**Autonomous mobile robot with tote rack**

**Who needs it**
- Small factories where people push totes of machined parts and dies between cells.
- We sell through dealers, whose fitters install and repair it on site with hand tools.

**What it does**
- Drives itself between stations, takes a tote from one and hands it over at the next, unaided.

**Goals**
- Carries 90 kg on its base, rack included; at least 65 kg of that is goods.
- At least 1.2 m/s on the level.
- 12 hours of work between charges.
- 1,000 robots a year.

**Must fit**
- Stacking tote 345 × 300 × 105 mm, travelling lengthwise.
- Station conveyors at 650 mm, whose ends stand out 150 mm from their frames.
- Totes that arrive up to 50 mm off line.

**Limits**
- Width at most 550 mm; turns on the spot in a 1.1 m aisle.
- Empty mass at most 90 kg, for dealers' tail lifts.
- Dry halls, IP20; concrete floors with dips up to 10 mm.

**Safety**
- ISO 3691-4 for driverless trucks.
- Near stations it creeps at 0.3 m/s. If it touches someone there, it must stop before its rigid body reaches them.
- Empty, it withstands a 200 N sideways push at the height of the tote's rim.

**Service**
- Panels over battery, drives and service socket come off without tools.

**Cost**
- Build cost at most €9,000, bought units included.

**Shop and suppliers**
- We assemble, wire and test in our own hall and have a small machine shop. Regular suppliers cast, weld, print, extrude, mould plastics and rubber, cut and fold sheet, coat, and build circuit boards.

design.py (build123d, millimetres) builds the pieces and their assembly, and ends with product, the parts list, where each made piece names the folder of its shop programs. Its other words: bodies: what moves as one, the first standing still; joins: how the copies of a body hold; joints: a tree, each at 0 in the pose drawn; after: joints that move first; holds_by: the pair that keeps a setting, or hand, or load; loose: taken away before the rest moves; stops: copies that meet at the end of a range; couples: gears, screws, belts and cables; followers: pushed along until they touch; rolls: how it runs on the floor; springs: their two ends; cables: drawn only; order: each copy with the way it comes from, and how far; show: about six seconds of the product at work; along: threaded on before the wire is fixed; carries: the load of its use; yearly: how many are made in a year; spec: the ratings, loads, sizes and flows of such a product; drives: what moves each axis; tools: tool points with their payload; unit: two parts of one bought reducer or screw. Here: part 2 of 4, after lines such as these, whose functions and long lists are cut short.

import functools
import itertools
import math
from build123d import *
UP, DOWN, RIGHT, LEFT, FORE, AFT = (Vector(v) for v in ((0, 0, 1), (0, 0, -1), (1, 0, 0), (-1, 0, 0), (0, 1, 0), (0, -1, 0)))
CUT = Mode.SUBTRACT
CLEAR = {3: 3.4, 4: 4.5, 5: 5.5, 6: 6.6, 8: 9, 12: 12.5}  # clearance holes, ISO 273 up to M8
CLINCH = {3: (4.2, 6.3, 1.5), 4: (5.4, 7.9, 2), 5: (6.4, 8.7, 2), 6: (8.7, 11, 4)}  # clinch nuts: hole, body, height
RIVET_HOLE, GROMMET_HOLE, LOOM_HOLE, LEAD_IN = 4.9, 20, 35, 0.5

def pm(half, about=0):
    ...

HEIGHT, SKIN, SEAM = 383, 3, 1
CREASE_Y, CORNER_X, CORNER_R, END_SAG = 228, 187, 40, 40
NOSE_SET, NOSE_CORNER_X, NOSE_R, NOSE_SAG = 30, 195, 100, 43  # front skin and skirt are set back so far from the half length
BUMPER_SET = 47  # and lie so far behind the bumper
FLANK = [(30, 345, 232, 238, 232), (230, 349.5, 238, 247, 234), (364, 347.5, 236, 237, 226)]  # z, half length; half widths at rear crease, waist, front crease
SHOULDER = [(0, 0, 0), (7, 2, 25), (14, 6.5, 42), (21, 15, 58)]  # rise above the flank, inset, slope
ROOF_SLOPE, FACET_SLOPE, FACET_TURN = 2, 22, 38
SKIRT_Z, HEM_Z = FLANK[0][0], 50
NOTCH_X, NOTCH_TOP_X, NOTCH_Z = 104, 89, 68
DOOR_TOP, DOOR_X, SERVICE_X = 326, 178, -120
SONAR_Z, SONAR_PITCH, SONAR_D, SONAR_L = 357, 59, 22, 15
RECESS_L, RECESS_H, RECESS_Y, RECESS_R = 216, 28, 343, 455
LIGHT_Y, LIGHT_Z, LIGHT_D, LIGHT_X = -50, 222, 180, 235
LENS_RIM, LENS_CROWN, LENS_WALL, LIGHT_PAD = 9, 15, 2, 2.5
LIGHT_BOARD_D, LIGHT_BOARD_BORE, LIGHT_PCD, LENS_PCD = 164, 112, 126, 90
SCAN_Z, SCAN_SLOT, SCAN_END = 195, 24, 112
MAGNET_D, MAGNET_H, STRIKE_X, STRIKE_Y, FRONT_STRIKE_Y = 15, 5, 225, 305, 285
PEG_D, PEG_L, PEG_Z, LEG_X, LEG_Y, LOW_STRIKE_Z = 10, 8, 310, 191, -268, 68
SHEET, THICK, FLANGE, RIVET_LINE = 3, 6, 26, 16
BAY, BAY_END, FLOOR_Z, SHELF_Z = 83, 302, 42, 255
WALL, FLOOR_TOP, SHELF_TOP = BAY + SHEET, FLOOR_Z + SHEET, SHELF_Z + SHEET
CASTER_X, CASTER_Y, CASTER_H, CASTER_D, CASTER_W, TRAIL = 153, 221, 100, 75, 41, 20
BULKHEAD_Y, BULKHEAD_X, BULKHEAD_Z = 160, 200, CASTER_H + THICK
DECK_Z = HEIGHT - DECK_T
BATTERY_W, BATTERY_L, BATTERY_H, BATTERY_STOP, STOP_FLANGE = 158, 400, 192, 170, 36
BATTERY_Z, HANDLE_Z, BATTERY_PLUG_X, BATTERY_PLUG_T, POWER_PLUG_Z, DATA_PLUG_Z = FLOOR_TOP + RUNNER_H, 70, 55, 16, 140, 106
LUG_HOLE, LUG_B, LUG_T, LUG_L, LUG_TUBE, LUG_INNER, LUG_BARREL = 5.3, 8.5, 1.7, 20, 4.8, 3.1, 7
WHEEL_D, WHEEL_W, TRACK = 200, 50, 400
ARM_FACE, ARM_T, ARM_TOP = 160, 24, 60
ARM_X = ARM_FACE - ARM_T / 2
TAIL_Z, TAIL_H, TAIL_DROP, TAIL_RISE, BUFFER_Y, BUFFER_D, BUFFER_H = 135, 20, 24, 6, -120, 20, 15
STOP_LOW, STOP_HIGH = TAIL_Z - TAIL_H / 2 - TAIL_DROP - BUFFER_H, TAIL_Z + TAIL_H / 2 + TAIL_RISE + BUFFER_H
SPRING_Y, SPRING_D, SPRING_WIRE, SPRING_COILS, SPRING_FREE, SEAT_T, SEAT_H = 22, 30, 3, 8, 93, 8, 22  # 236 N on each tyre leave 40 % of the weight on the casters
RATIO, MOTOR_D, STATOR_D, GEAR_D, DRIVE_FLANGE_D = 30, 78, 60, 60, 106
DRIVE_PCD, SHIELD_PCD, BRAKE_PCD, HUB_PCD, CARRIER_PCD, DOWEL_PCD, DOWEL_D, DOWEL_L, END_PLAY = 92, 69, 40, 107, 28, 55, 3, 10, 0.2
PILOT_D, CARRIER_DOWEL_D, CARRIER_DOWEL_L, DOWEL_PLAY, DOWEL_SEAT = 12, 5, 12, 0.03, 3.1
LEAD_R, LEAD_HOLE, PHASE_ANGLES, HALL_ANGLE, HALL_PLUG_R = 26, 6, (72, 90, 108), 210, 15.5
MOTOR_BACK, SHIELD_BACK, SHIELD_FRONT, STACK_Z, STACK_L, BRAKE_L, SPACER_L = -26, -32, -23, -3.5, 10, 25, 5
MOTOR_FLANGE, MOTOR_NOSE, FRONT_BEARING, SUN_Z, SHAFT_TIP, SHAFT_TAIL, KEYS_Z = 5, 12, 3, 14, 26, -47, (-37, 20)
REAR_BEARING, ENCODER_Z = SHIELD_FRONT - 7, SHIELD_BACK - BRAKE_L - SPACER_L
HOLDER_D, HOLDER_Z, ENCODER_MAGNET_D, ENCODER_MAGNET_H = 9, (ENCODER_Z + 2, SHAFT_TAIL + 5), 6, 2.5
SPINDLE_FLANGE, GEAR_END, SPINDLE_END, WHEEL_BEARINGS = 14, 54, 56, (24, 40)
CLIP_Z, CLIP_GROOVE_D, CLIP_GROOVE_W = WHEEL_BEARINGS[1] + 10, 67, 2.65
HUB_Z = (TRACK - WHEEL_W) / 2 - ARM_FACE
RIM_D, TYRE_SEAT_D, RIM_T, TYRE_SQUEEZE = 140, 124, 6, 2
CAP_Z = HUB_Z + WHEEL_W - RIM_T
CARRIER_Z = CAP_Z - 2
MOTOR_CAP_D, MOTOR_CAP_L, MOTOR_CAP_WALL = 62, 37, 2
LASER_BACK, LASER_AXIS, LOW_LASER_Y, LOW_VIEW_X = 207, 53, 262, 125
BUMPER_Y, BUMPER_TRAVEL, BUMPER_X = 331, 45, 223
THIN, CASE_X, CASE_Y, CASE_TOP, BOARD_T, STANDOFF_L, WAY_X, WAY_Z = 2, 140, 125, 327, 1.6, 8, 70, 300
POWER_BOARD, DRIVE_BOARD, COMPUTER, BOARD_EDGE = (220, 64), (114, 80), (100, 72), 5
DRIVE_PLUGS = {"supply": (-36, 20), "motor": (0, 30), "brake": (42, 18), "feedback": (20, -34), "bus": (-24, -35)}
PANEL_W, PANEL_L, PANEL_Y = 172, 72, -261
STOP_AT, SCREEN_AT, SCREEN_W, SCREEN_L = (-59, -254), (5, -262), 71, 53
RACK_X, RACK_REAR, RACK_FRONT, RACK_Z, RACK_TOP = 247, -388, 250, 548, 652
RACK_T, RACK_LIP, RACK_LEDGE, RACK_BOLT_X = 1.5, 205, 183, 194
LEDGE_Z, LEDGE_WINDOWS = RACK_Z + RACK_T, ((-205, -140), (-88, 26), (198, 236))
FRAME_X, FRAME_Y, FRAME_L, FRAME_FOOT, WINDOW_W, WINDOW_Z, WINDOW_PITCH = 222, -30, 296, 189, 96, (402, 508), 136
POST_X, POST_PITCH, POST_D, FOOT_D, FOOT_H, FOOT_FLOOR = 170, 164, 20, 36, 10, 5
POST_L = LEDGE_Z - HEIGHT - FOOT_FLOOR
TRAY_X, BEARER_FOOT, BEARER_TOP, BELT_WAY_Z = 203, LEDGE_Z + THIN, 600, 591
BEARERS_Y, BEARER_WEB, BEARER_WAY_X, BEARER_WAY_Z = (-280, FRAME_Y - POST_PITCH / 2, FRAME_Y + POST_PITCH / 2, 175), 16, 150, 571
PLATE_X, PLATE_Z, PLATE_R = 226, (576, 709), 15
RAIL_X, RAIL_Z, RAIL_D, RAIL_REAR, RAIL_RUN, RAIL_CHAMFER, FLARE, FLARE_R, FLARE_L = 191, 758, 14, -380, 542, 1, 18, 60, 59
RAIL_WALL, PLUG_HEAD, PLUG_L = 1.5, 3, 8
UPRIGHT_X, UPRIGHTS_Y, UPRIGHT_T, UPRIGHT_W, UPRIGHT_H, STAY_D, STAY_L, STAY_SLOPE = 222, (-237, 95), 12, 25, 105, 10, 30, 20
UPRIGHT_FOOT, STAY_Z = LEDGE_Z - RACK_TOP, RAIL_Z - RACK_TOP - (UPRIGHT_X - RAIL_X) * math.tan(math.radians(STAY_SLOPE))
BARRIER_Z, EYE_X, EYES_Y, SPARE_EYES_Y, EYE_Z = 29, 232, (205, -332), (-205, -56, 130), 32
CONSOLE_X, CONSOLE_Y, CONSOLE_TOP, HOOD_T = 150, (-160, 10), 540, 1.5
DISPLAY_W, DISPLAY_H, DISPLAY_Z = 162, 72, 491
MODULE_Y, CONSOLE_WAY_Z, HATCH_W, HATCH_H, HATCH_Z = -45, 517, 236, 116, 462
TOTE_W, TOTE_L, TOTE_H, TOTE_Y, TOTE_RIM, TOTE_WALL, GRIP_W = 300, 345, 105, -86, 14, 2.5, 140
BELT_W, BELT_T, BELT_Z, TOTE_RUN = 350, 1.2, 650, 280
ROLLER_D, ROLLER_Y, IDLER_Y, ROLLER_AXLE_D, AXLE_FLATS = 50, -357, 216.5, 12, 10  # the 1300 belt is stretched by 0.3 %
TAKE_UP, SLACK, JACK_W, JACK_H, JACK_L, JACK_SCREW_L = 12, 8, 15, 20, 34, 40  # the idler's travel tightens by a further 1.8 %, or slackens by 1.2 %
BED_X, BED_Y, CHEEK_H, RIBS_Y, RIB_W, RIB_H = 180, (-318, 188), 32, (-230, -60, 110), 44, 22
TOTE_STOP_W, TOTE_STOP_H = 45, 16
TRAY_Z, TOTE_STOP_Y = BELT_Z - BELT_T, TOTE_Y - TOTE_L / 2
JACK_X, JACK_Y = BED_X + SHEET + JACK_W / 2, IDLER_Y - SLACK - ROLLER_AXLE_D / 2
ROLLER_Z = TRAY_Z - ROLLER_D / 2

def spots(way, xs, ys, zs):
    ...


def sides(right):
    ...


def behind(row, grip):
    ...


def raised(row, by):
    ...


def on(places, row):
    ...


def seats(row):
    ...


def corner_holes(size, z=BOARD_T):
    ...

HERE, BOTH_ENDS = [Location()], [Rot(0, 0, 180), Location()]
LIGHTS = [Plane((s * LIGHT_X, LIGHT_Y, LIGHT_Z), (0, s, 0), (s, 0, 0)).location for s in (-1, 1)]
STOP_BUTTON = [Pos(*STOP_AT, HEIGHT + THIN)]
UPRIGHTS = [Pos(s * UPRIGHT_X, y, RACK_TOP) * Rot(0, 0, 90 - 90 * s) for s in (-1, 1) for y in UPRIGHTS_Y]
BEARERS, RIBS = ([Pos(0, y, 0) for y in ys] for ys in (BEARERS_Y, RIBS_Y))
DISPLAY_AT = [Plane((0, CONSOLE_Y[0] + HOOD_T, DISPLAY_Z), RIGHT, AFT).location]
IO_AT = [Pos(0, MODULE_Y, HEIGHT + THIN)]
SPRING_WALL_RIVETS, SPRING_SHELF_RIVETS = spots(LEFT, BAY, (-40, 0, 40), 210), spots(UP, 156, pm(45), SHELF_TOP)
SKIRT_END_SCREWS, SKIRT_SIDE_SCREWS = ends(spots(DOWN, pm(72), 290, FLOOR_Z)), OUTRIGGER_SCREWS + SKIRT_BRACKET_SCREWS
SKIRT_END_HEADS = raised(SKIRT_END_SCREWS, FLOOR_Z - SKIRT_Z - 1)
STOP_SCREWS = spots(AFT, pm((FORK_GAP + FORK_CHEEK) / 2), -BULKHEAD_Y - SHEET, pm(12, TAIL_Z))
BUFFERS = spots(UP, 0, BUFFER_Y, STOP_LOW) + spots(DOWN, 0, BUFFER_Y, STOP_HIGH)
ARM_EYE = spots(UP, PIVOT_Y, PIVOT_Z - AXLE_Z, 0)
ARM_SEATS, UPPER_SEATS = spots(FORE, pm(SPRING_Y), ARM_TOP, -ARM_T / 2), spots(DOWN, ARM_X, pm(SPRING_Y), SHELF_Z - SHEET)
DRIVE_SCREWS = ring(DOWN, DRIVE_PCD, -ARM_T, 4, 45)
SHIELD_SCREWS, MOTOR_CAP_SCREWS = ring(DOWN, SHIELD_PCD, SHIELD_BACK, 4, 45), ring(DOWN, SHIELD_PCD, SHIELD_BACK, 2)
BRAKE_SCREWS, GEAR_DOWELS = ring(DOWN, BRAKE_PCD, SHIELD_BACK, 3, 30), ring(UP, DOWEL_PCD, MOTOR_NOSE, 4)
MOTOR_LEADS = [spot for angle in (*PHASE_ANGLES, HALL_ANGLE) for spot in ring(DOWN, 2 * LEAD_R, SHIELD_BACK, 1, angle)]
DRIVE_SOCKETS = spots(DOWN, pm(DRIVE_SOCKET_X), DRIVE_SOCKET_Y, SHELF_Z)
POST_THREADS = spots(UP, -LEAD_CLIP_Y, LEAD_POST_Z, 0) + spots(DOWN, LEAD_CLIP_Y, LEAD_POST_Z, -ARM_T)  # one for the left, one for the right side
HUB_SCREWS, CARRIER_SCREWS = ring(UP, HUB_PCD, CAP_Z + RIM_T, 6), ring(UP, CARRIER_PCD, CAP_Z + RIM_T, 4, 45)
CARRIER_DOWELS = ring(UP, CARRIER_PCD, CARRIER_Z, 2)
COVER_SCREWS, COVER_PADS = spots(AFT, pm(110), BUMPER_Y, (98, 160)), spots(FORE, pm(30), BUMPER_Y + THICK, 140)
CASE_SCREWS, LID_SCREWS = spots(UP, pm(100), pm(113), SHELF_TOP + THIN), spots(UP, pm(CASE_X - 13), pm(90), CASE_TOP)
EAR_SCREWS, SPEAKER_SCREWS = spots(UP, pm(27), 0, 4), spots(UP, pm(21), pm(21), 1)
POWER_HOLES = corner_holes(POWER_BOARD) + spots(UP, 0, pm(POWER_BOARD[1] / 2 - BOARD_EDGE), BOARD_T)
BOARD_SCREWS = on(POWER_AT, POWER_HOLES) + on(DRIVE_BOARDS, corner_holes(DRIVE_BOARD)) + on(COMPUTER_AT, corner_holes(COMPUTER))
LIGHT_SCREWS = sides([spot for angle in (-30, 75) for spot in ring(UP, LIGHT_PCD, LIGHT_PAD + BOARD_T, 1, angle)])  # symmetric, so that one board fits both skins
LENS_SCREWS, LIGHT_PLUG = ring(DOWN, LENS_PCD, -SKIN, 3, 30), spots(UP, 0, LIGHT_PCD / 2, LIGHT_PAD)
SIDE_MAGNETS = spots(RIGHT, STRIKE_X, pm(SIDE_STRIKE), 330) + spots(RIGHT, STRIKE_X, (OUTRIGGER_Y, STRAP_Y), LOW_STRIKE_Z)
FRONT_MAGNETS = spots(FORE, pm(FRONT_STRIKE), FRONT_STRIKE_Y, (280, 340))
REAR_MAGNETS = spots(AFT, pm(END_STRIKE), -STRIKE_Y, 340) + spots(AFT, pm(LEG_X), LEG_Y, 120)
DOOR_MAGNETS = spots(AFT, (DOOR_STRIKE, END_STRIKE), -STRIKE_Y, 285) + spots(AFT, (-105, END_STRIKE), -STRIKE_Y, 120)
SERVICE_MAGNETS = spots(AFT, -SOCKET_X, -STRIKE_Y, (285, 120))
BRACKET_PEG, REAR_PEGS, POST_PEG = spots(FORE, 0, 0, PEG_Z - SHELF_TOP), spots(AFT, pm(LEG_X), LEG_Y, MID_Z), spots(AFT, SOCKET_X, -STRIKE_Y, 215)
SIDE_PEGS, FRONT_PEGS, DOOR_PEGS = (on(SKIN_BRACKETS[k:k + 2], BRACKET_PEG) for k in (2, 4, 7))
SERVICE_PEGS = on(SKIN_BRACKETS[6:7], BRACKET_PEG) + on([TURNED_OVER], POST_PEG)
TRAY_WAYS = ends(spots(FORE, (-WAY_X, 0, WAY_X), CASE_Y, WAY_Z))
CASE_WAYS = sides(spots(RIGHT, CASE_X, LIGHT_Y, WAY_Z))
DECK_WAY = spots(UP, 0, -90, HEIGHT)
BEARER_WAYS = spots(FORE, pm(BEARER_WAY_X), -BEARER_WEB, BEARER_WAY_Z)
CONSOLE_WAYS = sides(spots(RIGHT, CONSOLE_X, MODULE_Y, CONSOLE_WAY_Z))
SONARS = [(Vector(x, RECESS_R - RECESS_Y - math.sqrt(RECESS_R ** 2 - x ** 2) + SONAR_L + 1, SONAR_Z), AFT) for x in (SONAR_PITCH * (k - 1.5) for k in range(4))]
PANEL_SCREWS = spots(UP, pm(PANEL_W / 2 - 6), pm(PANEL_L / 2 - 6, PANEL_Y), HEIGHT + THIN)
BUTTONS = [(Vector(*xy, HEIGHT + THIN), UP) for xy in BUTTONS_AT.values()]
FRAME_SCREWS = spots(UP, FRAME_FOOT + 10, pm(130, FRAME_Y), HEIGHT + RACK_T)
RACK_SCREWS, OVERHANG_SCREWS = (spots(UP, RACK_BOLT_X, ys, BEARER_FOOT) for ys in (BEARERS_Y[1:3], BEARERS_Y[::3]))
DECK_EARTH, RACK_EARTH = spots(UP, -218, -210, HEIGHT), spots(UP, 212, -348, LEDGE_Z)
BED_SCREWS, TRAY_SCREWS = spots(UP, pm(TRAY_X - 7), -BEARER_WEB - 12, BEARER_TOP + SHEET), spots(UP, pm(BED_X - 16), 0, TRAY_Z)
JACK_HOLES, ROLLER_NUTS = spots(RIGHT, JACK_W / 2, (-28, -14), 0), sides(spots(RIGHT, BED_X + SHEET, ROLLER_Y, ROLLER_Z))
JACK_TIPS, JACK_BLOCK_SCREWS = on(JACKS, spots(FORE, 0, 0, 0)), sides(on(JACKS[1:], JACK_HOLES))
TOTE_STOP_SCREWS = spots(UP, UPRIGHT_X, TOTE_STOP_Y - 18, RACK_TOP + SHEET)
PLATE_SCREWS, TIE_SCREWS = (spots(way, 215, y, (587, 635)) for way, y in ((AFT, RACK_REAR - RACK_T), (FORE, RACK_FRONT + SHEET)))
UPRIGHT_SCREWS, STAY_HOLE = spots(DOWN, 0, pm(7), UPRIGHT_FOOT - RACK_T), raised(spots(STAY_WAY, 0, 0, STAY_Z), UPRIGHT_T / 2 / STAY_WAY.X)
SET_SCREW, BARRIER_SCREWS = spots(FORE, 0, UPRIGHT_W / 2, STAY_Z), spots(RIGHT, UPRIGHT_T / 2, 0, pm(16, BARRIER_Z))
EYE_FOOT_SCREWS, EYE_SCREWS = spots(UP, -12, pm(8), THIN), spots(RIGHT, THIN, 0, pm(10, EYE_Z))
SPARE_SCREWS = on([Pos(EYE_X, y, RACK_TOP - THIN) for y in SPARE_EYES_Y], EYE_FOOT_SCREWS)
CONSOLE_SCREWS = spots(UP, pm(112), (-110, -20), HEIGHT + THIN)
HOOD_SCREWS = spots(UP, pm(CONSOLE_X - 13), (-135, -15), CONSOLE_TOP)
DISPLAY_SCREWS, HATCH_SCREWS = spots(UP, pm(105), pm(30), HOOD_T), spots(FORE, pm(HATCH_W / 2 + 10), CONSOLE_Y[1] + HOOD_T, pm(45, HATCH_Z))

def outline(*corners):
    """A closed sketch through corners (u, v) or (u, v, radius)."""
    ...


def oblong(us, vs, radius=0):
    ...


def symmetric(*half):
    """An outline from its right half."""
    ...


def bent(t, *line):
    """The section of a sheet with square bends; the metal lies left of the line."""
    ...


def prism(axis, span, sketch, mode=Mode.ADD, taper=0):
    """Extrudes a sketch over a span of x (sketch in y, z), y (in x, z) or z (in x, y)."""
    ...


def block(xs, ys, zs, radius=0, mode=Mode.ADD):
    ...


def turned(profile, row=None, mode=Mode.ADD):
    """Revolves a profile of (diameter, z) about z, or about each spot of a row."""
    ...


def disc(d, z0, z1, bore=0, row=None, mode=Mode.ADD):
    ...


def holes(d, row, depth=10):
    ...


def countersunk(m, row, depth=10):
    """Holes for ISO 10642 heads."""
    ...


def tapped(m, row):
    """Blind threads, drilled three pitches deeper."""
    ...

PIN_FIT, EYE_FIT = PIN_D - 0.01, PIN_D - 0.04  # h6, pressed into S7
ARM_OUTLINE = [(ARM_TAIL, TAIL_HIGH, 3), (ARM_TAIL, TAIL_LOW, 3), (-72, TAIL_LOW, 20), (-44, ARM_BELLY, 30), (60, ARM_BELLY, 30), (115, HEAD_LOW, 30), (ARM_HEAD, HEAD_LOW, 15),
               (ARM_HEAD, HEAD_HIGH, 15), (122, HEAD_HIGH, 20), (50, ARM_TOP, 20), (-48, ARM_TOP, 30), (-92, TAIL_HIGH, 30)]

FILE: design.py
def make_swing_arm():
    with BuildPart() as arm:
        prism("z", (-ARM_T, 0), outline(*ARM_OUTLINE))
        holes(MOTOR_D, spots(UP, 0, 0, 0), ARM_T)  # H7
        holes(EYE_FIT, ARM_EYE, ARM_T)
        chamfer([e for e in arm.edges().filter_by(GeomType.CIRCLE) if e.is_closed], LEAD_IN)
        holes(CLEAR[6], DRIVE_SCREWS, ARM_T)
        tapped(5, ARM_SEATS)
        tapped(4, POST_THREADS)
    return arm.part


def make_spring_bracket():
    with BuildPart() as bracket:
        prism("y", pm(56), bent(SHEET, (ARM_X + 20, SHELF_Z), (WALL, SHELF_Z), (WALL, SHELF_Z - 58)))
        holes(RIVET_HOLE, SPRING_WALL_RIVETS + SPRING_SHELF_RIVETS)
        holes(CLINCH[5][0], UPPER_SEATS)
    return bracket.part


SEAT_SPIGOT = SPRING_D - 2 * SPRING_WIRE - 1
SEAT_PROFILE = [(SPRING_D, 0), (SPRING_D, SEAT_T), (SEAT_SPIGOT, SEAT_T), (SEAT_SPIGOT, SEAT_T + 4), (16, SEAT_H)]


def make_spring_seat():
    with BuildPart() as seat:
        turned([(CLEAR[5], 0), *SEAT_PROFILE, (CLEAR[5], SEAT_H)])
    return seat.part


def make_stop_bracket():
    low, high, tip = STOP_LOW - THICK, STOP_HIGH + THICK, BUFFER_Y + 15
    with BuildPart() as bracket:
        prism("x", pm(29), bent(THICK, (tip, high), (-BULKHEAD_Y, high), (-BULKHEAD_Y, low), (tip, low)))
        holes(6, STOP_SCREWS + BUFFERS)
    return bracket.part


# Drive. Profiles are (diameter, z), with z rising.
HOUSING_OUT = [(MOTOR_D - 1, MOTOR_BACK), (MOTOR_D - 0.05, MOTOR_BACK + LEAD_IN), (MOTOR_D - 0.05, 0), (DRIVE_FLANGE_D, 0), (DRIVE_FLANGE_D, MOTOR_FLANGE),
               (GEAR_D - 0.04, MOTOR_FLANGE), (GEAR_D - 0.04, MOTOR_NOSE - LEAD_IN), (GEAR_D - 1, MOTOR_NOSE)]
HOUSING_IN = [(STATOR_D + 1, MOTOR_BACK), (STATOR_D + 0.05, MOTOR_BACK + LEAD_IN), (STATOR_D + 0.05, STACK_Z), (STATOR_D - 3, STACK_Z), (STATOR_D - 3, FRONT_BEARING),
              (23, FRONT_BEARING), (22, FRONT_BEARING + LEAD_IN), (22, FRONT_BEARING + 7), (18, FRONT_BEARING + 7), (18, MOTOR_NOSE)]  # 22 H7 for a 608
SHIELD_OUT = [(MOTOR_D - 1, SHIELD_BACK), (MOTOR_D, SHIELD_BACK + LEAD_IN), (MOTOR_D, MOTOR_BACK), (STATOR_D, MOTOR_BACK), (STATOR_D, SHIELD_FRONT - LEAD_IN), (STATOR_D - 1, SHIELD_FRONT)]
SHIELD_IN = [(18, SHIELD_BACK), (18, REAR_BEARING - END_PLAY), (22, REAR_BEARING - END_PLAY), (22, SHIELD_FRONT - LEAD_IN), (23, SHIELD_FRONT)]  # 22 H7 for a 608
JOURNAL_D = 8.005  # k5 for the 608s
SHAFT_OUT = [(5.4, SHAFT_TAIL), (5.98, SHAFT_TAIL + 0.3), (5.98, REAR_BEARING - 1), (7.2, REAR_BEARING - 1), (JOURNAL_D, REAR_BEARING - LEAD_IN), (JOURNAL_D, SHIELD_FRONT), (11, SHIELD_FRONT),
             (11, STACK_Z - STACK_L), (32, STACK_Z - STACK_L), (32.96, STACK_Z - STACK_L + LEAD_IN), (32.96, STACK_Z), (36, STACK_Z), (36, STACK_Z + 2), (11, STACK_Z + 2),
             (11, FRONT_BEARING), (JOURNAL_D, FRONT_BEARING), (JOURNAL_D, SUN_Z - 0.3), (7.4, SUN_Z), (5.98, SUN_Z), (5.98, SHAFT_TIP - 0.3), (5.4, SHAFT_TIP)]
SPINDLE_OUT = [(DRIVE_FLANGE_D, MOTOR_FLANGE), (DRIVE_FLANGE_D, SPINDLE_FLANGE), (75, SPINDLE_FLANGE), (75, WHEEL_BEARINGS[0] - 1), (74, WHEEL_BEARINGS[0]), (69.98, WHEEL_BEARINGS[0]),
               (69.98, SPINDLE_END - 1), (69, SPINDLE_END)]  # 75 for the lip seal, 70 g6 for the 6814s
SPINDLE_IN = [(GEAR_D + 1, MOTOR_FLANGE), (GEAR_D, MOTOR_FLANGE + LEAD_IN), (GEAR_D, GEAR_END), (56, GEAR_END), (56, SPINDLE_END)]
HUB_OUT = [(RIM_D - 1, HUB_Z), (RIM_D, HUB_Z + LEAD_IN), (RIM_D, HUB_Z + RIM_T), (TYRE_SEAT_D, HUB_Z + RIM_T), (TYRE_SEAT_D, CAP_Z - 1), (TYRE_SEAT_D - 2, CAP_Z)]
HUB_IN = [(91, HUB_Z), (89.97, HUB_Z + 1), (89.97, WHEEL_BEARINGS[0] + 10), (85, WHEEL_BEARINGS[0] + 10), (85, WHEEL_BEARINGS[1]), (89.97, WHEEL_BEARINGS[1]),
          (89.97, CAP_Z - LEAD_IN), (91, CAP_Z)]  # 90 N7 for the 6814s
HUB_CAP_OUT = [(89, CARRIER_Z), (89.9, CARRIER_Z + LEAD_IN), (89.9, CAP_Z), (RIM_D, CAP_Z), (RIM_D, CAP_Z + RIM_T - 1), (RIM_D - 2, CAP_Z + RIM_T)]
HUB_CAP_IN = [(PILOT_D + 1, CARRIER_Z), (PILOT_D, CARRIER_Z + LEAD_IN), (PILOT_D, CAP_Z + RIM_T)]  # H7 for the carrier's pilot


def make_motor_housing():
    with BuildPart() as housing:
        turned(HOUSING_OUT + HOUSING_IN[::-1])
        holes(CLEAR[6], raised(DRIVE_SCREWS, -ARM_T))
        tapped(3, raised(SHIELD_SCREWS, SHIELD_BACK - MOTOR_BACK))
        holes(DOWEL_SEAT, GEAR_DOWELS, DOWEL_L / 2 + 1)  # 0.1 wide; the dowels are bedded in them where the ring gear puts them
    return housing.part


def make_end_shield():
    """Steel, since the brake's disc rubs on its back."""
    with BuildPart() as shield:
        turned(SHIELD_OUT + SHIELD_IN[::-1])
        holes(CLEAR[3], SHIELD_SCREWS)
        holes(3, BRAKE_SCREWS + MOTOR_CAP_SCREWS)
        holes(LEAD_HOLE, MOTOR_LEADS)
    return shield.part


KEY_W, KEY_L, KEY_FLOOR = 2, 8, 1.8  # DIN 6885 A 2 x 2 x 8


def make_rotor_shaft():
    with BuildPart() as shaft:
        turned([(0, SHAFT_TAIL), *SHAFT_OUT, (0, SHAFT_TIP)])
        with BuildSketch(*(Plane((KEY_FLOOR, 0, z), UP, RIGHT) for z in KEYS_Z)):
            SlotOverall(KEY_L, KEY_W)
        extrude(amount=KEY_W, mode=CUT)
    return shaft.part


HOLDER_SEAT, HOLDER_POCKET = 6, ENCODER_MAGNET_D + 0.1


def make_magnet_holder():
    """Aluminium: it keeps the encoder's magnet away from the steel shaft and from the brake's flux in it."""
    with BuildPart() as holder:
        disc(HOLDER_D, *HOLDER_Z)
        holes(HOLDER_SEAT, spots(UP, 0, 0, HOLDER_Z[1]), HOLDER_Z[1] - SHAFT_TAIL)
        holes(HOLDER_POCKET, spots(DOWN, 0, 0, HOLDER_Z[0]), ENCODER_MAGNET_H)
    return holder.part


def make_spindle():
    with BuildPart() as spindle:
        turned(SPINDLE_OUT + SPINDLE_IN[::-1])
        disc(72, CLIP_Z, CLIP_Z + CLIP_GROOVE_W, CLIP_GROOVE_D, mode=CUT)  # groove for DIN 471 70 x 2.5
        holes(6, raised(DRIVE_SCREWS, -ARM_T - MOTOR_FLANGE))
    return spindle.part


SLEEVE_OUT, SLEEVE_IN = ([(d, WHEEL_BEARINGS[0] + 10), (d, WHEEL_BEARINGS[1])] for d in (76, 70.2))


def make_bearing_spacer():
    with BuildPart() as spacer:
        turned(SLEEVE_OUT + SLEEVE_IN[::-1])
    return spacer.part


def make_wheel_hub():
    with BuildPart() as hub:
        turned(HUB_OUT + HUB_IN[::-1])
        tapped(5, raised(HUB_SCREWS, -RIM_T))
    return hub.part


def dowel_holes(d, row, depth):
    """Sliding fits, with a lead-in."""
    turned([(0, 0), (d + 1, 0), (d + DOWEL_PLAY, -LEAD_IN), (d + DOWEL_PLAY, -depth), (0, -depth)], behind(row, 0), CUT)


def make_hub_cap():
    """Takes the carrier's torque from two dowels to the hub, and is the tyre's outer rim."""
    with BuildPart() as cap:
        turned(HUB_CAP_OUT + HUB_CAP_IN[::-1])
        holes(CLEAR[5], HUB_SCREWS)
        holes(CLEAR[6], CARRIER_SCREWS)
        dowel_holes(CARRIER_DOWEL_D, CARRIER_DOWELS, CARRIER_DOWEL_L)
    return cap.part


def motor_cap_cup(inset):
    d, end = MOTOR_CAP_D - 2 * inset, SHIELD_BACK - MOTOR_CAP_L + inset
    turned([(0, SHIELD_BACK), (d, SHIELD_BACK), (d - 1.4, end, 3 - inset), (0, end)])


def motor_cap_forms():
    with BuildPart() as outside:
        motor_cap_cup(0)
        block(pm(MOTOR_D / 2), pm(6), (SHIELD_BACK - MOTOR_CAP_WALL, SHIELD_BACK), 4)
        holes(CLEAR[3], raised(MOTOR_CAP_SCREWS, MOTOR_CAP_WALL))
    with BuildPart() as room:
        motor_cap_cup(MOTOR_CAP_WALL)
        prism("y", (LEAD_R - 4, MOTOR_D / 2), symmetric((13, SHIELD_BACK), (12, SHIELD_BACK - MOTOR_CAP_L + 3.5, 3)))  # notch for the leads
    return outside.part, room.part


def make_motor_cap():
    return skin(*motor_cap_forms())


# Controller and boards
def trough(half, floor, top):
    """The section of a tray whose sides turn in at the top."""
    return bent(THIN, (22 - half, top), (-half, top), (-half, floor), (half, floor), (half, top), (half - 22, top))


def make_controller_tray():
    """All cables enter by its walls and floor, so that the lid comes off by itself."""
    top = CASE_TOP - THIN
    with BuildPart() as tray:
        prism("y", pm(CASE_Y - 5), trough(CASE_X, SHELF_TOP, top))
        prism("x", pm(CASE_X - 5), bent(THIN, (-CASE_Y, top), (-CASE_Y, SHELF_TOP), (CASE_Y, SHELF_TOP), (CASE_Y, top)))
        holes(CLEAR[4], CASE_SCREWS)
        holes(CLINCH[3][0], BOARD_SCREWS)
        holes(CLINCH[4][0], LID_SCREWS)
        holes(34, DRIVE_SOCKETS)
        holes(GROMMET_HOLE, CASE_WAYS)
        holes(LOOM_HOLE, TRAY_WAYS)
    return tray.part


def make_controller_lid():
    with BuildPart() as lid:
        block(pm(CASE_X), pm(CASE_Y), (CASE_TOP - THIN, CASE_TOP), 4)
        with BuildSketch(Plane((0, 25, CASE_TOP))):  # vents
            with GridLocations(20, 80, 9, 2):
                SlotOverall(60, 6, rotation=90)
        extrude(amount=-THIN, mode=CUT)
        holes(CLEAR[4], LID_SCREWS)
    return lid.part


def make_board(size, screws, pegs=None):
    with BuildPart() as board:
        block(pm(size[0] / 2), pm(size[1] / 2), (0, BOARD_T))
        holes(3.2, screws)
        if pegs:
            holes(3, pegs)
    return board.part


def make_power_board():
    return make_board(POWER_BOARD, POWER_HOLES)


def make_drive_board():
    return make_board(DRIVE_BOARD, corner_holes(DRIVE_BOARD), spots(UP, pm(10.9), DRIVE_PLUGS["motor"][1] - 3, BOARD_T))  # the pegs of a Mega-Fit socket


def make_encoder_board():
    with BuildPart() as board:
        disc(BRAKE_PCD + 10, 0, BOARD_T)
        holes(3.2, raised(BRAKE_SCREWS, SHIELD_BACK))
    return board.part


def make_light_board():
    with BuildPart() as board:
        disc(LIGHT_BOARD_D, 0, BOARD_T, LIGHT_BOARD_BORE)
        holes(2.7, LIGHT_SCREWS)
    return board.part


def make_operator_panel():
    span = (HEIGHT, HEIGHT + THIN)
    with BuildPart() as panel:
        block(pm(PANEL_W / 2), pm(PANEL_L / 2, PANEL_Y), span, 4)
        block(pm(SCREEN_W / 2 + 0.3, SCREEN_AT[0]), pm(SCREEN_L / 2 + 0.3, SCREEN_AT[1]), span, 1, CUT)
        holes(16.2, on(STOP_BUTTON, spots(UP, 0, 0, 0)))
        holes(12.2, BUTTONS)
        holes(CLEAR[3], PANEL_SCREWS)
    return panel.part


# Skins: all are cut from one outer body
def plan(z, length, rear, waist, front, inset):
    """The body's outline at one height: bowed ends and sides, and a facet at each corner."""
    nose = length - NOSE_SET
    with BuildSketch(Plane.XY.offset(z), mode=Mode.PRIVATE) as section:
        with BuildLine():
            ThreePointArc((-CORNER_X, END_SAG - length), (0, -length), (CORNER_X, END_SAG - length))
            ThreePointArc((-NOSE_CORNER_X, nose - NOSE_SAG), (0, nose), (NOSE_CORNER_X, nose - NOSE_SAG))
            for s in (-1, 1):
                ThreePointArc((s * front, CREASE_Y), (s * waist, 0), (s * rear, -CREASE_Y))
                Line((s * NOSE_CORNER_X, nose - NOSE_SAG), (s * front, CREASE_Y))
                Line((s * CORNER_X, END_SAG - length), (s * rear, -CREASE_Y))
        make_face()
        for way, radius in ((-1, CORNER_R), (1, NOSE_R)):
            fillet([v for v in section.vertices() if way * v.Y > CREASE_Y + 1], radius)
        if inset:
            offset(amount=-inset, kind=Kind.INTERSECTION)
    return section.sketch


@functools.cache
def body(wall=0):
    """The outer body, or with a wall the room inside it."""
    top, *widths = FLANK[-1]
    with BuildPart(mode=Mode.PRIVATE) as shape:
        loft([plan(*row, wall) for row in FLANK])
        loft([plan(top + rise - wall * math.sin(math.radians(slope)), *widths, inset + wall * math.cos(math.radians(slope))) for rise, inset, slope in SHOULDER])
        for end, half in zip(BOTH_ENDS, widths[1::2]):
            roofs = [Pos(0, CREASE_Y, HEIGHT) * Rot(-ROOF_SLOPE, 0, 0)]
            roofs += [Pos(s * (half - 8), CREASE_Y, HEIGHT) * Rot(0, 0, -s * FACET_TURN) * Rot(-FACET_SLOPE, 0, 0) for s in (-1, 1)]
            for roof in roofs:
                split(bisect_by=Plane(end * roof).offset(-wall), keep=Keep.BOTTOM)
    return shape.part


def magnet_bosses(row):
    """Leaves a tubular boss standing in the room at each magnet."""
    seat = MAGNET_D + 0.1
    turned([(seat + 0.1, 0), (seat + 3, 0), (seat + 4, 50), (seat - 2.2, 50), (seat - 1.2, MAGNET_H), (seat, MAGNET_H)], row, CUT)


def pegs(row):
    """Leaves a tubular peg with a tapered tip standing in the room at each slot."""
    turned([(6.8, -PEG_L), (PEG_D - 1.4, -PEG_L), (PEG_D - 0.1, -SHEET - 1), (PEG_D + 1, 50), (5.6, 50)], row, CUT)


def end_zone(way, sketch, start=CREASE_Y + SEAM / 2, proud=0):
    """The part of the outer body that an end skin covers."""
    add(Pos(0, way * proud) * body())
    prism("y", (way * (start + proud), way * 380), sketch, Mode.INTERSECT)


def skin(outside, room):
    with BuildPart() as shell:
        add(outside)
        add(room, mode=CUT)
    return shell.part


NOTCH = [(NOTCH_TOP_X, NOTCH_Z, 6), (NOTCH_X, HEM_Z, 6)]


def sonar_band(grow):
    """The recess round the sonars, or grown by a wall the step behind it."""
    with BuildPart(mode=Mode.PRIVATE) as band:
        with BuildSketch(Plane((0, -355, SONAR_Z), RIGHT, FORE)):
            SlotOverall(RECESS_L + 2 * grow, RECESS_H + 2 * grow)
        extrude(amount=40, taper=1.5)
        with Locations((0, RECESS_R - RECESS_Y, SONAR_Z)):
            Cylinder(RECESS_R - grow, 2 * RECESS_H, mode=CUT)
    return band.part


def rear_skin_forms():
    with BuildPart() as outside:
        end_zone(-1, symmetric((DOOR_X + SEAM, DOOR_TOP + SEAM, 4), (DOOR_X + SEAM, HEM_Z), (260, HEM_Z), (260, 400)))
        add(sonar_band(0), mode=CUT)
        turned([(0, 0), (SONAR_D + 0.2, 0), (SONAR_D + 0.8, 30), (0, 30)], SONARS, CUT)
    with BuildPart() as room:
        add(body(SKIN))
        add(sonar_band(SKIN), mode=CUT)
        turned([(0, 0), (SONAR_D + 4.2, 0), (SONAR_D + 4.8, 30), (0, 30)], SONARS, CUT)  # sockets
        magnet_bosses(REAR_MAGNETS)
        pegs(REAR_PEGS)
        prism("z", (DECK_Z - 4, HEIGHT + 2), symmetric((PANEL_W / 2 + 0.5, PANEL_Y - PANEL_L / 2 - 0.5, 4), (PANEL_W / 2 + 1.5, 5 - CREASE_Y)))  # for the operator panel
    return outside.part, room.part


def door_skin_forms():
    with BuildPart() as outside:
        end_zone(-1, outline(*NOTCH, (DOOR_X, HEM_Z), (DOOR_X, DOOR_TOP, 3), (SERVICE_X, DOOR_TOP), (SERVICE_X, HEM_Z), *((-x, *rest) for x, *rest in NOTCH[::-1])))
    with BuildPart() as room:
        add(body(SKIN))
        magnet_bosses(DOOR_MAGNETS)
        pegs(DOOR_PEGS)
    return outside.part, room.part


def service_cover_forms():
    with BuildPart() as outside:
        end_zone(-1, outline((-DOOR_X, HEM_Z), (SERVICE_X - SEAM, HEM_Z), (SERVICE_X - SEAM, DOOR_TOP), (-DOOR_X, DOOR_TOP, 3)))
    with BuildPart() as room:
        add(body(SKIN))
        magnet_bosses(SERVICE_MAGNETS)
        pegs(SERVICE_PEGS)
    return outside.part, room.part


def front_skin_forms():
    with BuildPart() as outside:
        end_zone(1, oblong(pm(260), (SCAN_Z + SCAN_SLOT / 2, 400)))
    with BuildPart() as room:
        add(body(SKIN))
        magnet_bosses(FRONT_MAGNETS)
        pegs(FRONT_PEGS)
    return outside.part, room.part


def bumper_cover_forms():
    """Its notch is the low laser's window, its ledge closes the gap below the front skin, and its flat sides slide in between the side skins."""
    bow, ledge = NOSE_CORNER_X ** 2 / NOSE_SAG + NOSE_SAG, SCAN_Z - SCAN_SLOT / 2 - 2
    flats = lambda wall: prism("z", (0, HEIGHT), symmetric((BUMPER_X + 1 - wall, CREASE_Y - 20), (BUMPER_X - 1 - wall, 380)), Mode.INTERSECT)
    with BuildPart() as outside:
        end_zone(1, symmetric(*((x + LOW_VIEW_X - NOTCH_X, *rest) for x, *rest in NOTCH), (260, HEM_Z), (260, SCAN_Z - SCAN_SLOT / 2)), CREASE_Y - BUMPER_SET, BUMPER_SET)
        flats(0)
    with BuildPart() as room:
        add(Pos(0, BUMPER_SET) * body(SKIN))
        flats(SKIN)
        turned([(3.5, 0), (8.4, 0), (9, 30), (2.9, 30)], behind(COVER_SCREWS, THICK), CUT)
        turned([(11, 0), (14, 0), (14.6, 30), (10.4, 30)], COVER_PADS, CUT)
        turned([(bow, -1.2), (bow, 1.2), (bow - 2 * BUMPER_SET, 0.8), (bow - 2 * BUMPER_SET, -0.8)], spots(UP, 0, FLANK[1][1] - NOSE_SET + BUMPER_SET - bow / 2, ledge), CUT)
        disc(88, -2, 2, row=spots(UP, 0, LASER_BACK + LASER_AXIS + BUMPER_TRAVEL, ledge))  # clears the laser's window at the stroke's end
    return outside.part, room.part


def side_skin_forms():
    end, (under, over) = CREASE_Y - SEAM / 2, pm(SCAN_SLOT / 2, SCAN_Z)
    light, pads = on(LIGHTS[1:], spots(UP, 0, 0, 0)), raised(on(LIGHTS[1:], LIGHT_SCREWS), -BOARD_T)
    with BuildPart() as outside:
        add(body())
        prism("x", (200, 260), outline((-end, HEM_Z), (end, HEM_Z), (end, under), (SCAN_END, under, 10), (SCAN_END, over, 10), (end, over), (end, DECK_Z - 0.5), (-end, DECK_Z - 0.5)), Mode.INTERSECT)
        turned([(0, 0), (LIGHT_D + 0.6, 0), (LIGHT_D + 2, 20), (0, 20)], light, CUT)  # the status light's well
        disc(5.5, -LIGHT_PAD, 0, row=pads)
        holes(1.7, pads)
        holes(CLEAR[3], on(LIGHTS[1:], LENS_SCREWS))
        holes(18, on(LIGHTS[1:], LIGHT_PLUG))
    with BuildPart() as room:
        add(body(SKIN))
        turned([(0, -SKIN), (LIGHT_D + 2 * SKIN, -SKIN, 2), (LIGHT_D + 2 * SKIN + 2, 20), (0, 20)], light, CUT)
        magnet_bosses(SIDE_MAGNETS)
        pegs(SIDE_PEGS)
    return outside.part, room.part

def skirt_forms(way):
    """Half of the dark band round the foot, with a ledge under the notch; way is -1 at the rear and 1 at the front."""
    end_screws, heads, side_screws = ([spot for spot in row if way * spot[0].Y > 0] for row in (SKIRT_END_SCREWS, SKIRT_END_HEADS, SKIRT_SIDE_SCREWS))
    ledge, ear = (SKIRT_Z, SKIRT_Z + SKIN), side_screws[1][0]
    with BuildPart() as outside:
        end_zone(way, oblong(pm(260), (0, HEM_Z - SEAM)), SEAM / 2)
        disc(8.2, 0, 1, row=heads, mode=CUT)
    with BuildPart() as room:
        add(body(SKIN))
        block(pm(NOTCH_X + 5), (way * 360, way * (BAY_END - 22)), ledge, 6, CUT)
        for s in (-1, 1):
            block((s * (ear.X - 10), s * 250), pm(15, ear.Y), ledge, 6, CUT)
        for row in (end_screws, side_screws):
            drop = row[0][0].Z - SKIRT_Z
            turned([(0, 0), (9, 0), (9.4, drop - 1), (0, drop - 1)], row, CUT)
            turned([(0, 0), (CLEAR[4] + 0.3, 0), (CLEAR[4], drop), (0, drop)], row)
    return outside.part, room.part


def make_rear_skin():
    return skin(*rear_skin_forms())


def make_door_skin():
    return skin(*door_skin_forms())


def make_service_cover():
    return skin(*service_cover_forms())


def make_front_skin():
    return skin(*front_skin_forms())


def make_bumper_cover():
    return skin(*bumper_cover_forms())


def make_right_skin():
    return skin(*side_skin_forms())


def make_left_skin():
    return mirror(make_right_skin(), Plane.YZ)


def make_skirt():
    return skin(*skirt_forms(-1))


def make_front_skirt():
    return skin(*skirt_forms(1))


def lens_dome(inset):
    r, rim, crown = LIGHT_D / 2 - inset, LENS_RIM - inset, LENS_CROWN - inset
    with BuildPart() as dome:
        with BuildSketch(Plane.XZ) as half:
            with BuildLine():
                Polyline((0, crown), (0, 0), (r, 0), (r - 0.3, rim))
                TangentArc((0, crown), (r - 0.3, rim), tangent=(1, 0))
            make_face()
            fillet(half.vertices().sort_by_distance((r, rim, 0))[0], 3 - inset)
        revolve(axis=Axis.Z)
    return dome.part


def light_lens_forms():
    with BuildPart() as room:
        add(lens_dome(LENS_WALL))
        turned([(2.3, 0), (5.8, 0), (6.1, LENS_CROWN), (2, LENS_CROWN)], behind(LENS_SCREWS, SKIN), CUT)  # screw bosses
    return lens_dome(0), room.part


def make_light_lens():
    return skin(*light_lens_forms())


# Rack
def make_rack_frame():
    rear, front = pm(FRAME_L / 2, FRAME_Y)
    with BuildPart() as frame:
        prism("y", (rear + 5, front - 5), bent(RACK_T, (FRAME_FOOT, HEIGHT), (FRAME_X, HEIGHT), (FRAME_X, WINDOW_Z[1])))
        prism("y", pm(POST_PITCH / 2 + 22, FRAME_Y), bent(RACK_T, (FRAME_X, WINDOW_Z[1]), (FRAME_X, RACK_Z), (RACK_LEDGE - 1, RACK_Z)))
        prism("z", (HEIGHT + 5, RACK_Z - 5), bent(RACK_T, (FRAME_X - 20, rear), (FRAME_X, rear), (FRAME_X, front), (FRAME_X - 20, front)))
        for y in pm(WINDOW_PITCH / 2, FRAME_Y):
            prism("x", (FRAME_X - RACK_T, FRAME_X), oblong(pm(WINDOW_W / 2, y), WINDOW_Z, 6), CUT)
        holes(CLEAR[6], FRAME_SCREWS)
        holes(CLINCH[6][0], RACK_SCREWS)
    return frame.part


def side_member(eye_y):
    eye, uprights = [Pos(EYE_X, eye_y, RACK_TOP)], on(UPRIGHTS[2:], UPRIGHT_SCREWS)
    with BuildPart() as member:
        prism("y", (RACK_REAR + 5, RACK_FRONT - 5), bent(RACK_T, (RACK_LEDGE, RACK_Z), (RACK_X, RACK_Z), (RACK_X, RACK_TOP), (RACK_LIP, RACK_TOP)))
        prism("z", (RACK_Z + 5, RACK_TOP - 5), bent(RACK_T, (RACK_LIP - 1, RACK_REAR), (RACK_X, RACK_REAR), (RACK_X, RACK_FRONT), (RACK_LIP - 1, RACK_FRONT)))
        holes(CLEAR[6], RACK_SCREWS)
        holes(CLINCH[6][0], OVERHANG_SCREWS + RACK_EARTH)
        holes(CLEAR[8], PLATE_SCREWS + TIE_SCREWS)
        holes(CLEAR[5], uprights)
        for y in UPRIGHTS_Y:  # the uprights stand on the ledge and lean on the lip
            block(pm(UPRIGHT_T / 2 + 0.3, UPRIGHT_X), pm(UPRIGHT_W / 2 + 0.3, y), (RACK_TOP - RACK_T, RACK_TOP), 0.5, CUT)
        for span in LEDGE_WINDOWS:
            block((RACK_LEDGE + 12, RACK_X - 10), span, (RACK_Z, LEDGE_Z), 10, CUT)
        holes(CLINCH[4][0], on(eye, EYE_FOOT_SCREWS) + SPARE_SCREWS)
        holes(CLINCH[5][0], TOTE_STOP_SCREWS)
    return member.part


def make_right_side_member():
    return side_member(EYES_Y[1])


def make_left_side_member():
    return mirror(side_member(EYES_Y[0]), Plane.YZ)


def make_end_plate():
    with BuildPart() as plate:
        prism("y", (RACK_REAR - RACK_T, RACK_REAR), symmetric((PLATE_X, PLATE_Z[0], 4), (PLATE_X, PLATE_Z[1], PLATE_R)))
        holes(CLEAR[8], sides(PLATE_SCREWS))
    return plate.part


def make_front_tie():
    """Ties the side members under the belt; its mouth is open to the tote and to a key on the jack screws."""
    foot, mouth = RACK_Z + 5, PLATE_X - 28
    with BuildPart() as tie:
        prism("y", (RACK_FRONT, RACK_FRONT + SHEET), symmetric((PLATE_X, foot, 4), (PLATE_X, BELT_Z - 3, 4), (mouth, BELT_Z - 3, 4), (mouth, BELT_WAY_Z, 10)))
        holes(CLEAR[8], sides(TIE_SCREWS))
    return tie.part


def make_tote_stop():
    """Bridges the belt behind the tote, so that the load can't ride back over the rear casters."""
    back = TOTE_STOP_Y - TOTE_STOP_W
    with BuildPart() as stop:
        prism("x", pm(TOTE_W / 2), bent(SHEET, (back, RACK_TOP), (TOTE_STOP_Y, RACK_TOP), (TOTE_STOP_Y, RACK_TOP + TOTE_STOP_H)))
        block(pm(UPRIGHT_X + 12), (back, TOTE_STOP_Y - 8), (RACK_TOP, RACK_TOP + SHEET), 4)
        holes(CLEAR[5], sides(TOTE_STOP_SCREWS))
    return stop.part


POST_ENDS = spots(DOWN, 0, 0, 0) + spots(UP, 0, 0, POST_L)
FOOT_OUT = [(FOOT_D, 0), (FOOT_D, FOOT_H - 3), (FOOT_D - 6, FOOT_H)]
FOOT_IN = [(CLEAR[8], 0), (CLEAR[8], FOOT_FLOOR), (POST_D + 0.2, FOOT_FLOOR), (POST_D + 0.2, FOOT_H - LEAD_IN), (POST_D + 1.2, FOOT_H)]


def make_rack_post():
    with BuildPart() as post:
        disc(POST_D, 0, POST_L)
        chamfer(post.edges().filter_by(GeomType.CIRCLE), LEAD_IN)
        tapped(8, POST_ENDS)
    return post.part


def make_post_foot():
    with BuildPart() as foot:
        turned(FOOT_OUT + FOOT_IN[::-1])
    return foot.part


def make_tray_bearer():
    """The belt runs back between its two ears."""
    with BuildPart() as bearer:
        prism("x", pm(TRAY_X), bent(THIN, (14, BEARER_FOOT), (-BEARER_WEB, BEARER_FOOT), (-BEARER_WEB, BEARER_TOP), (-BEARER_WEB - 22, BEARER_TOP)))
        prism("y", (-BEARER_WEB - 22, 0), oblong(pm(BED_X - 1), (BELT_WAY_Z, BELT_Z), 2), CUT)
        holes(CLEAR[6], spots(UP, pm(RACK_BOLT_X), 0, BEARER_FOOT))
        holes(CLEAR[8], spots(UP, pm(POST_X), 0, BEARER_FOOT))
        holes(CLINCH[4][0], BED_SCREWS)
        holes(GROMMET_HOLE, BEARER_WAYS)
    return bearer.part


def make_tray_floor():
    """The belt's slider bed, with both rollers in open slots. All of it lies within the belt's loop, so that the belt slips on from the side."""
    cheek, rear, front = BED_X + SHEET, ROLLER_Y - 14, IDLER_Y + TAKE_UP + 3
    with BuildPart() as floor:
        prism("x", (BED_X, cheek), oblong((rear, front), pm(CHEEK_H / 2, ROLLER_Z), 6))
        mirror(about=Plane.YZ)
        prism("y", BED_Y, bent(SHEET, (-TRAY_X, BEARER_TOP), (-BED_X, BEARER_TOP), (-BED_X, TRAY_Z - SHEET), (BED_X, TRAY_Z - SHEET), (BED_X, BEARER_TOP), (TRAY_X, BEARER_TOP)))
        prism("x", pm(cheek), oblong((rear - 10, ROLLER_Y + ROLLER_AXLE_D / 2), pm(AXLE_FLATS / 2 + 0.1, ROLLER_Z), 3), CUT)
        prism("x", pm(cheek), oblong((JACK_Y, front + 10), pm(ROLLER_AXLE_D / 2 + 0.1, ROLLER_Z), 4), CUT)
        for x in (-112, 0, 112):  # lightened behind the tote stop, where no load rides
            block(pm(50, x), (BED_Y[0] + 12, TOTE_STOP_Y), (TRAY_Z - SHEET, TRAY_Z), 12, CUT)
        block(pm(9, -TRAY_X), pm(6, UPRIGHTS_Y[0]), (BEARER_TOP, BEARER_TOP + SHEET), 4, CUT)  # for the light barrier's cable
        with BuildSketch(Plane.YZ), Locations((-75, ROLLER_Z)), GridLocations(115, 0, 4, 1):
            SlotOverall(90, 18)
        extrude(amount=cheek, both=True, mode=CUT)
        holes(CLINCH[4][0], raised(JACK_BLOCK_SCREWS, -JACK_W))
        holes(CLEAR[4], on(BEARERS, BED_SCREWS))
        countersunk(3, on(RIBS, TRAY_SCREWS))
    return floor.part


def make_jack_block():
    """A jack screw's tip bears on its end."""
    with BuildPart() as jack:
        block(pm(JACK_W / 2), (-JACK_L, 0), pm(JACK_H / 2))
        holes(CLEAR[4], JACK_HOLES, JACK_W)
    return jack.part


def make_bed_rib():
    (rear, front), top = pm(RIB_W / 2), TRAY_Z - SHEET
    with BuildPart() as rib:
        prism("x", pm(BED_X - 6), bent(THIN, (front, top - RIB_H), (front, top), (rear, top), (rear, top - RIB_H)))
        holes(CLINCH[3][0], TRAY_SCREWS)
    return rib.part


JACK_THREADS = spots(LEFT, -ROLLER_AXLE_D / 2, 0, pm(JACK_X))


def make_idler_axle():
    with BuildPart() as axle:
        disc(ROLLER_AXLE_D, *pm(JACK_X + JACK_W / 2))
        holes(5, JACK_THREADS, ROLLER_AXLE_D)
    return axle.part


def make_rail_upright():
    with BuildPart() as upright:
        block(pm(UPRIGHT_T / 2), pm(UPRIGHT_W / 2), (UPRIGHT_FOOT, UPRIGHT_H))
        tapped(5, raised(UPRIGHT_SCREWS, -RACK_T))
        holes(STAY_D + 0.2, raised(STAY_HOLE, 3), 2 * UPRIGHT_T)
        holes(5, SET_SCREW)
        holes(CLEAR[3], BARRIER_SCREWS, UPRIGHT_T)
    return upright.part


def make_rail_stay():
    with BuildPart() as stay:
        disc(STAY_D, 0, STAY_L)
    return stay.part


def rail_path():
    with BuildLine(mode=Mode.PRIVATE) as path:
        run = Line((0, 0), (0, RAIL_RUN))
        bend = JernArc(run @ 1, run % 1, FLARE_R, -FLARE)
        Line(bend @ 1, bend @ 1 + (bend % 1) * FLARE_L)
    return path.wire()


def make_guide_rail():
    with BuildPart() as rail:
        with BuildSketch(Plane.XZ):
            Circle(RAIL_D / 2)
            Circle(RAIL_D / 2 - RAIL_WALL, mode=CUT)
        sweep(path=rail_path())
    return rail.part


RAIL_ENDS = spots(AFT, 0, 0, 0) + [(rail_path() @ 1, rail_path() % 1)]
PLUG_D = RAIL_D - 2 * RAIL_WALL - 0.3
PLUG_PROFILE = [(PLUG_D - 1, -PLUG_L), (PLUG_D, LEAD_IN - PLUG_L), (PLUG_D, 0), (RAIL_D, 0), (RAIL_D, PLUG_HEAD - RAIL_CHAMFER), (RAIL_D - 2 * RAIL_CHAMFER, PLUG_HEAD)]


def make_rail_plug():
    with BuildPart() as end:
        turned([(0, -PLUG_L), *PLUG_PROFILE, (0, PLUG_HEAD)])
    return end.part


def make_sensor_bracket():
    with BuildPart() as bracket:
        prism("y", pm(15), bent(THIN, (-21, 0), (THIN, 0), (THIN, EYE_Z + 17)))
        holes(CLEAR[4], EYE_FOOT_SCREWS)
        holes(CLEAR[3], EYE_SCREWS)
    return bracket.part


def make_console_base():
    with BuildPart() as base:
        prism("y", (CONSOLE_Y[0] + 3.5, CONSOLE_Y[1] - 3.5), trough(CONSOLE_X, HEIGHT, CONSOLE_TOP - HOOD_T))
        holes(CLEAR[4], CONSOLE_SCREWS + on(IO_AT, EAR_SCREWS))
        holes(CLINCH[4][0], HOOD_SCREWS)
        holes(27, raised(DECK_WAY, THIN))
        holes(GROMMET_HOLE, CONSOLE_WAYS)
    return base.part


def make_console_hood():
    rear, front = CONSOLE_Y
    with BuildPart() as hood:
        prism("x", pm(CONSOLE_X), bent(HOOD_T, (front, HEIGHT + 0.5), (front, CONSOLE_TOP), (rear, CONSOLE_TOP), (rear, HEIGHT + 0.5)))
        prism("y", (rear, rear + HOOD_T), oblong(pm(DISPLAY_W / 2 + 0.5), pm(DISPLAY_H / 2 + 0.5, DISPLAY_Z), 2), CUT)
        holes(CLEAR[3], on(DISPLAY_AT, DISPLAY_SCREWS))
        holes(CLEAR[4], HOOD_SCREWS)
        prism("y", (front - HOOD_T, front), oblong(pm(HATCH_W / 2), pm(HATCH_H / 2, HATCH_Z), 5), CUT)  # screen and input module come out here
        holes(CLINCH[4][0], HATCH_SCREWS)
    return hood.part


def make_console_cover():
    with BuildPart() as cover:
        prism("y", (CONSOLE_Y[1], CONSOLE_Y[1] + HOOD_T), oblong(pm(HATCH_W / 2 + 18), pm(HATCH_H / 2 + 8, HATCH_Z), 5))
        holes(CLEAR[4], HATCH_SCREWS)
    return cover.part


# Bought units
def make_tote():
    x, y = TOTE_W / 2, TOTE_L / 2
    wall_x, wall_y = x - TOTE_RIM + TOTE_WALL, y - TOTE_RIM + TOTE_WALL
    with BuildPart() as tote:
        block(pm(wall_x), pm(wall_y), (0, TOTE_H), 8)
        for z in (10, TOTE_H - 4):  # stacking ledge and rim
            block(pm(x), pm(y), (z, z + 4), 14)
        for u in (*pm(GRIP_W / 2), *pm(wall_x - 8)):
            block(pm(1.25, u), pm(y - 1), (12, TOTE_H - 2))
        for v in (*pm(55), *pm(wall_y - 35), *pm(wall_y - 8)):
            block(pm(x - 1), pm(1.25, v), (12, TOTE_H - 2))
        for s in (-1, 1):  # grips
            block(pm(GRIP_W / 2), (s * (y - 1), s * (y - 3.5)), (TOTE_H - 24, TOTE_H - 2))
        block(pm(x - TOTE_RIM), pm(y - TOTE_RIM), (3, TOTE_H), 6, CUT)
    return tote.part


def make_belt():
    with BuildPart() as belt:
        with BuildSketch(Plane.YZ), Locations(((ROLLER_Y + IDLER_Y) / 2, ROLLER_Z)):
            SlotCenterToCenter(IDLER_Y - ROLLER_Y, ROLLER_D + 2 * BELT_T)
            SlotCenterToCenter(IDLER_Y - ROLLER_Y, ROLLER_D, mode=CUT)
        extrude(amount=BELT_W / 2, both=True)
    return belt.part


def make_roller(bore):
    """A tube with a bearing in each end; its crown is left off."""
    half = [(ROLLER_D - 3, BED_X - 20), (bore, BED_X - 20), (bore, BED_X - 0.5), (26, BED_X - 0.5), (30, BED_X - 3), (ROLLER_D, BED_X - 3, 1)]
    with BuildPart() as roller:
        turned(half + [(d, -z, *r) for d, z, *r in half[::-1]])
    return roller.part


def make_roller_motor():
    """Motor, gearing and brake stand on the axle, whose flats take their torque."""
    with BuildPart() as motor:
        disc(ROLLER_AXLE_D, *pm(BED_X + 14))
        block(pm(ROLLER_D), pm(AXLE_FLATS / 2), pm(TRAY_X), mode=Mode.INTERSECT)
        disc(17, *pm(BED_X))
        disc(ROLLER_D - 5, -110, BED_X - 22)
    return motor.part


def make_battery():
    reach = BUFFER_H - BAY_END - BATTERY_STOP
    with BuildPart() as battery:
        prism("y", (-BATTERY_L, 0), oblong(pm(BATTERY_W / 2), (0, BATTERY_H), 6))
        chamfer(battery.faces().sort_by(Axis.Y)[-1].edges(), 4)
        block(pm(55), (reach, 10 - BATTERY_L), pm(10, HANDLE_Z), 8)  # the handle bears on the door's buffer
        block(pm(44), (reach + 16, -BATTERY_L), pm(10, HANDLE_Z), 3, CUT)
        for z, half, length in ((POWER_PLUG_Z, 18, 45), (DATA_PLUG_Z, 8, 25)):  # plugs, whose leads leave sideways
            block((BATTERY_PLUG_X - length, BATTERY_PLUG_X), (-BATTERY_L - BATTERY_PLUG_T, -BATTERY_L), pm(half, z))
    return battery.part


def make_ring_lug():
    end = LUG_L - LUG_B / 2
    with BuildPart() as lug:
        with BuildSketch():
            Circle(LUG_B / 2)
            with Locations((LUG_B / 4, 0)):
                Rectangle(LUG_B / 2 + 0.2, LUG_B)
            Circle(LUG_HOLE / 2, mode=Mode.SUBTRACT)
        extrude(amount=LUG_T)
        with BuildSketch(Plane.YZ.offset(LUG_B / 2)):  # the flat palm opens into the tube
            with Locations((0, LUG_T / 2)):
                RectangleRounded(LUG_B, LUG_T, 0.2 * LUG_T)
        with BuildSketch(Plane.YZ.offset(end - LUG_BARREL)):
            with Locations((0, LUG_TUBE / 2)):
                RectangleRounded(LUG_TUBE, LUG_TUBE, LUG_TUBE / 2 - 0.02)  # as good as round
        loft()
        with BuildSketch(Plane.YZ.offset(end - LUG_BARREL)):
            with Locations((0, LUG_TUBE / 2)):
                Circle(LUG_TUBE / 2)
        extrude(amount=LUG_BARREL)
        with BuildSketch(Plane.YZ.offset(end)):
            with Locations((0, LUG_TUBE / 2)):
                Circle(LUG_INNER / 2)
        extrude(amount=-LUG_BARREL, mode=Mode.SUBTRACT)
        with Locations((end - LUG_BARREL + 1.3, 0, LUG_TUBE)):
            Cylinder(0.8, LUG_TUBE, mode=Mode.SUBTRACT)  # to see that the wire is home
    return lug.part


def make_caster_head():
    with BuildPart() as head:
        turned([(0, 22), (12, 22), (12, 0), (44, 0, 2), (44, -5), (12, -5), (12, -13.2), (18, -13.2), (16, -16), (0, -16)])
    return head.part


CASTER_AXLE = spots(RIGHT, 0, -TRAIL, CASTER_D / 2 - CASTER_H)


def make_caster_fork():
    axle, half = CASTER_D / 2 - CASTER_H, CASTER_W / 2 + 1.5
    with BuildPart() as fork:
        prism("x", pm(half + 2.5), outline((22, -10), (-24, -10), (-TRAIL - 11, axle - 10, 8), (-TRAIL + 8, axle - 10, 8), (22, -20)))
        block(pm(half), pm(60), (-CASTER_H, -13), mode=CUT)
        disc(48, -11, -5)  # ball race
        disc(12.2, -14, 0, mode=CUT)
        turned([(0, -half - 6), (13, -half - 6), (13, -half), (8, -half), (8, half), (13, half), (13, half + 6), (0, half + 6)], CASTER_AXLE)
    return fork.part


def make_caster_wheel():
    """Its tread is crowned, so that it swivels on a small patch."""
    half = [(8.1, CASTER_W / 2 + 1.3), (20, CASTER_W / 2 + 1.3), (22, 12), (52, 12), (54, CASTER_W / 2), (CASTER_D + 2, CASTER_W / 2)]
    with BuildPart() as wheel:
        turned(half + [(d, -z) for d, z in half[::-1]], CASTER_AXLE)
        with Locations(*seats(CASTER_AXLE)):
            Sphere(CASTER_D / 2, mode=Mode.INTERSECT)
    return wheel.part


def make_tyre():
    """At its free size: the hub stretches its bore, and the two rims squeeze its bead."""
    inner, outer, bore, step = HUB_Z, HUB_Z + WHEEL_W, TYRE_SEAT_D - 2 * TYRE_SQUEEZE, RIM_T - TYRE_SQUEEZE
    with BuildPart() as tyre:
        turned([(RIM_D + 1, inner), (WHEEL_D, inner, 6), (WHEEL_D, outer, 6), (RIM_D + 1, outer), (RIM_D + 1, outer - step), (bore, outer - step),
                (bore, inner + step, 1), (RIM_D + 1, inner + step)])
    return tyre.part


def make_ring(bore, d, width, edge=0):
    """A bearing's ring, a washer, a spacer or a magnet, standing on z = 0."""
    with BuildPart() as part:
        disc(d, 0, width, bore)
        if edge:
            chamfer(part.edges().filter_by(GeomType.CIRCLE), edge)
    return part.part


def make_lip_seal():
    with BuildPart() as seal:
        turned([(90.3, 0), (90.3, 7), (89.5, 8), (87, 8), (87, 2), (79, 2), (79, 6), (75, 6), (75, 4.5), (77, 0)])
    return seal.part
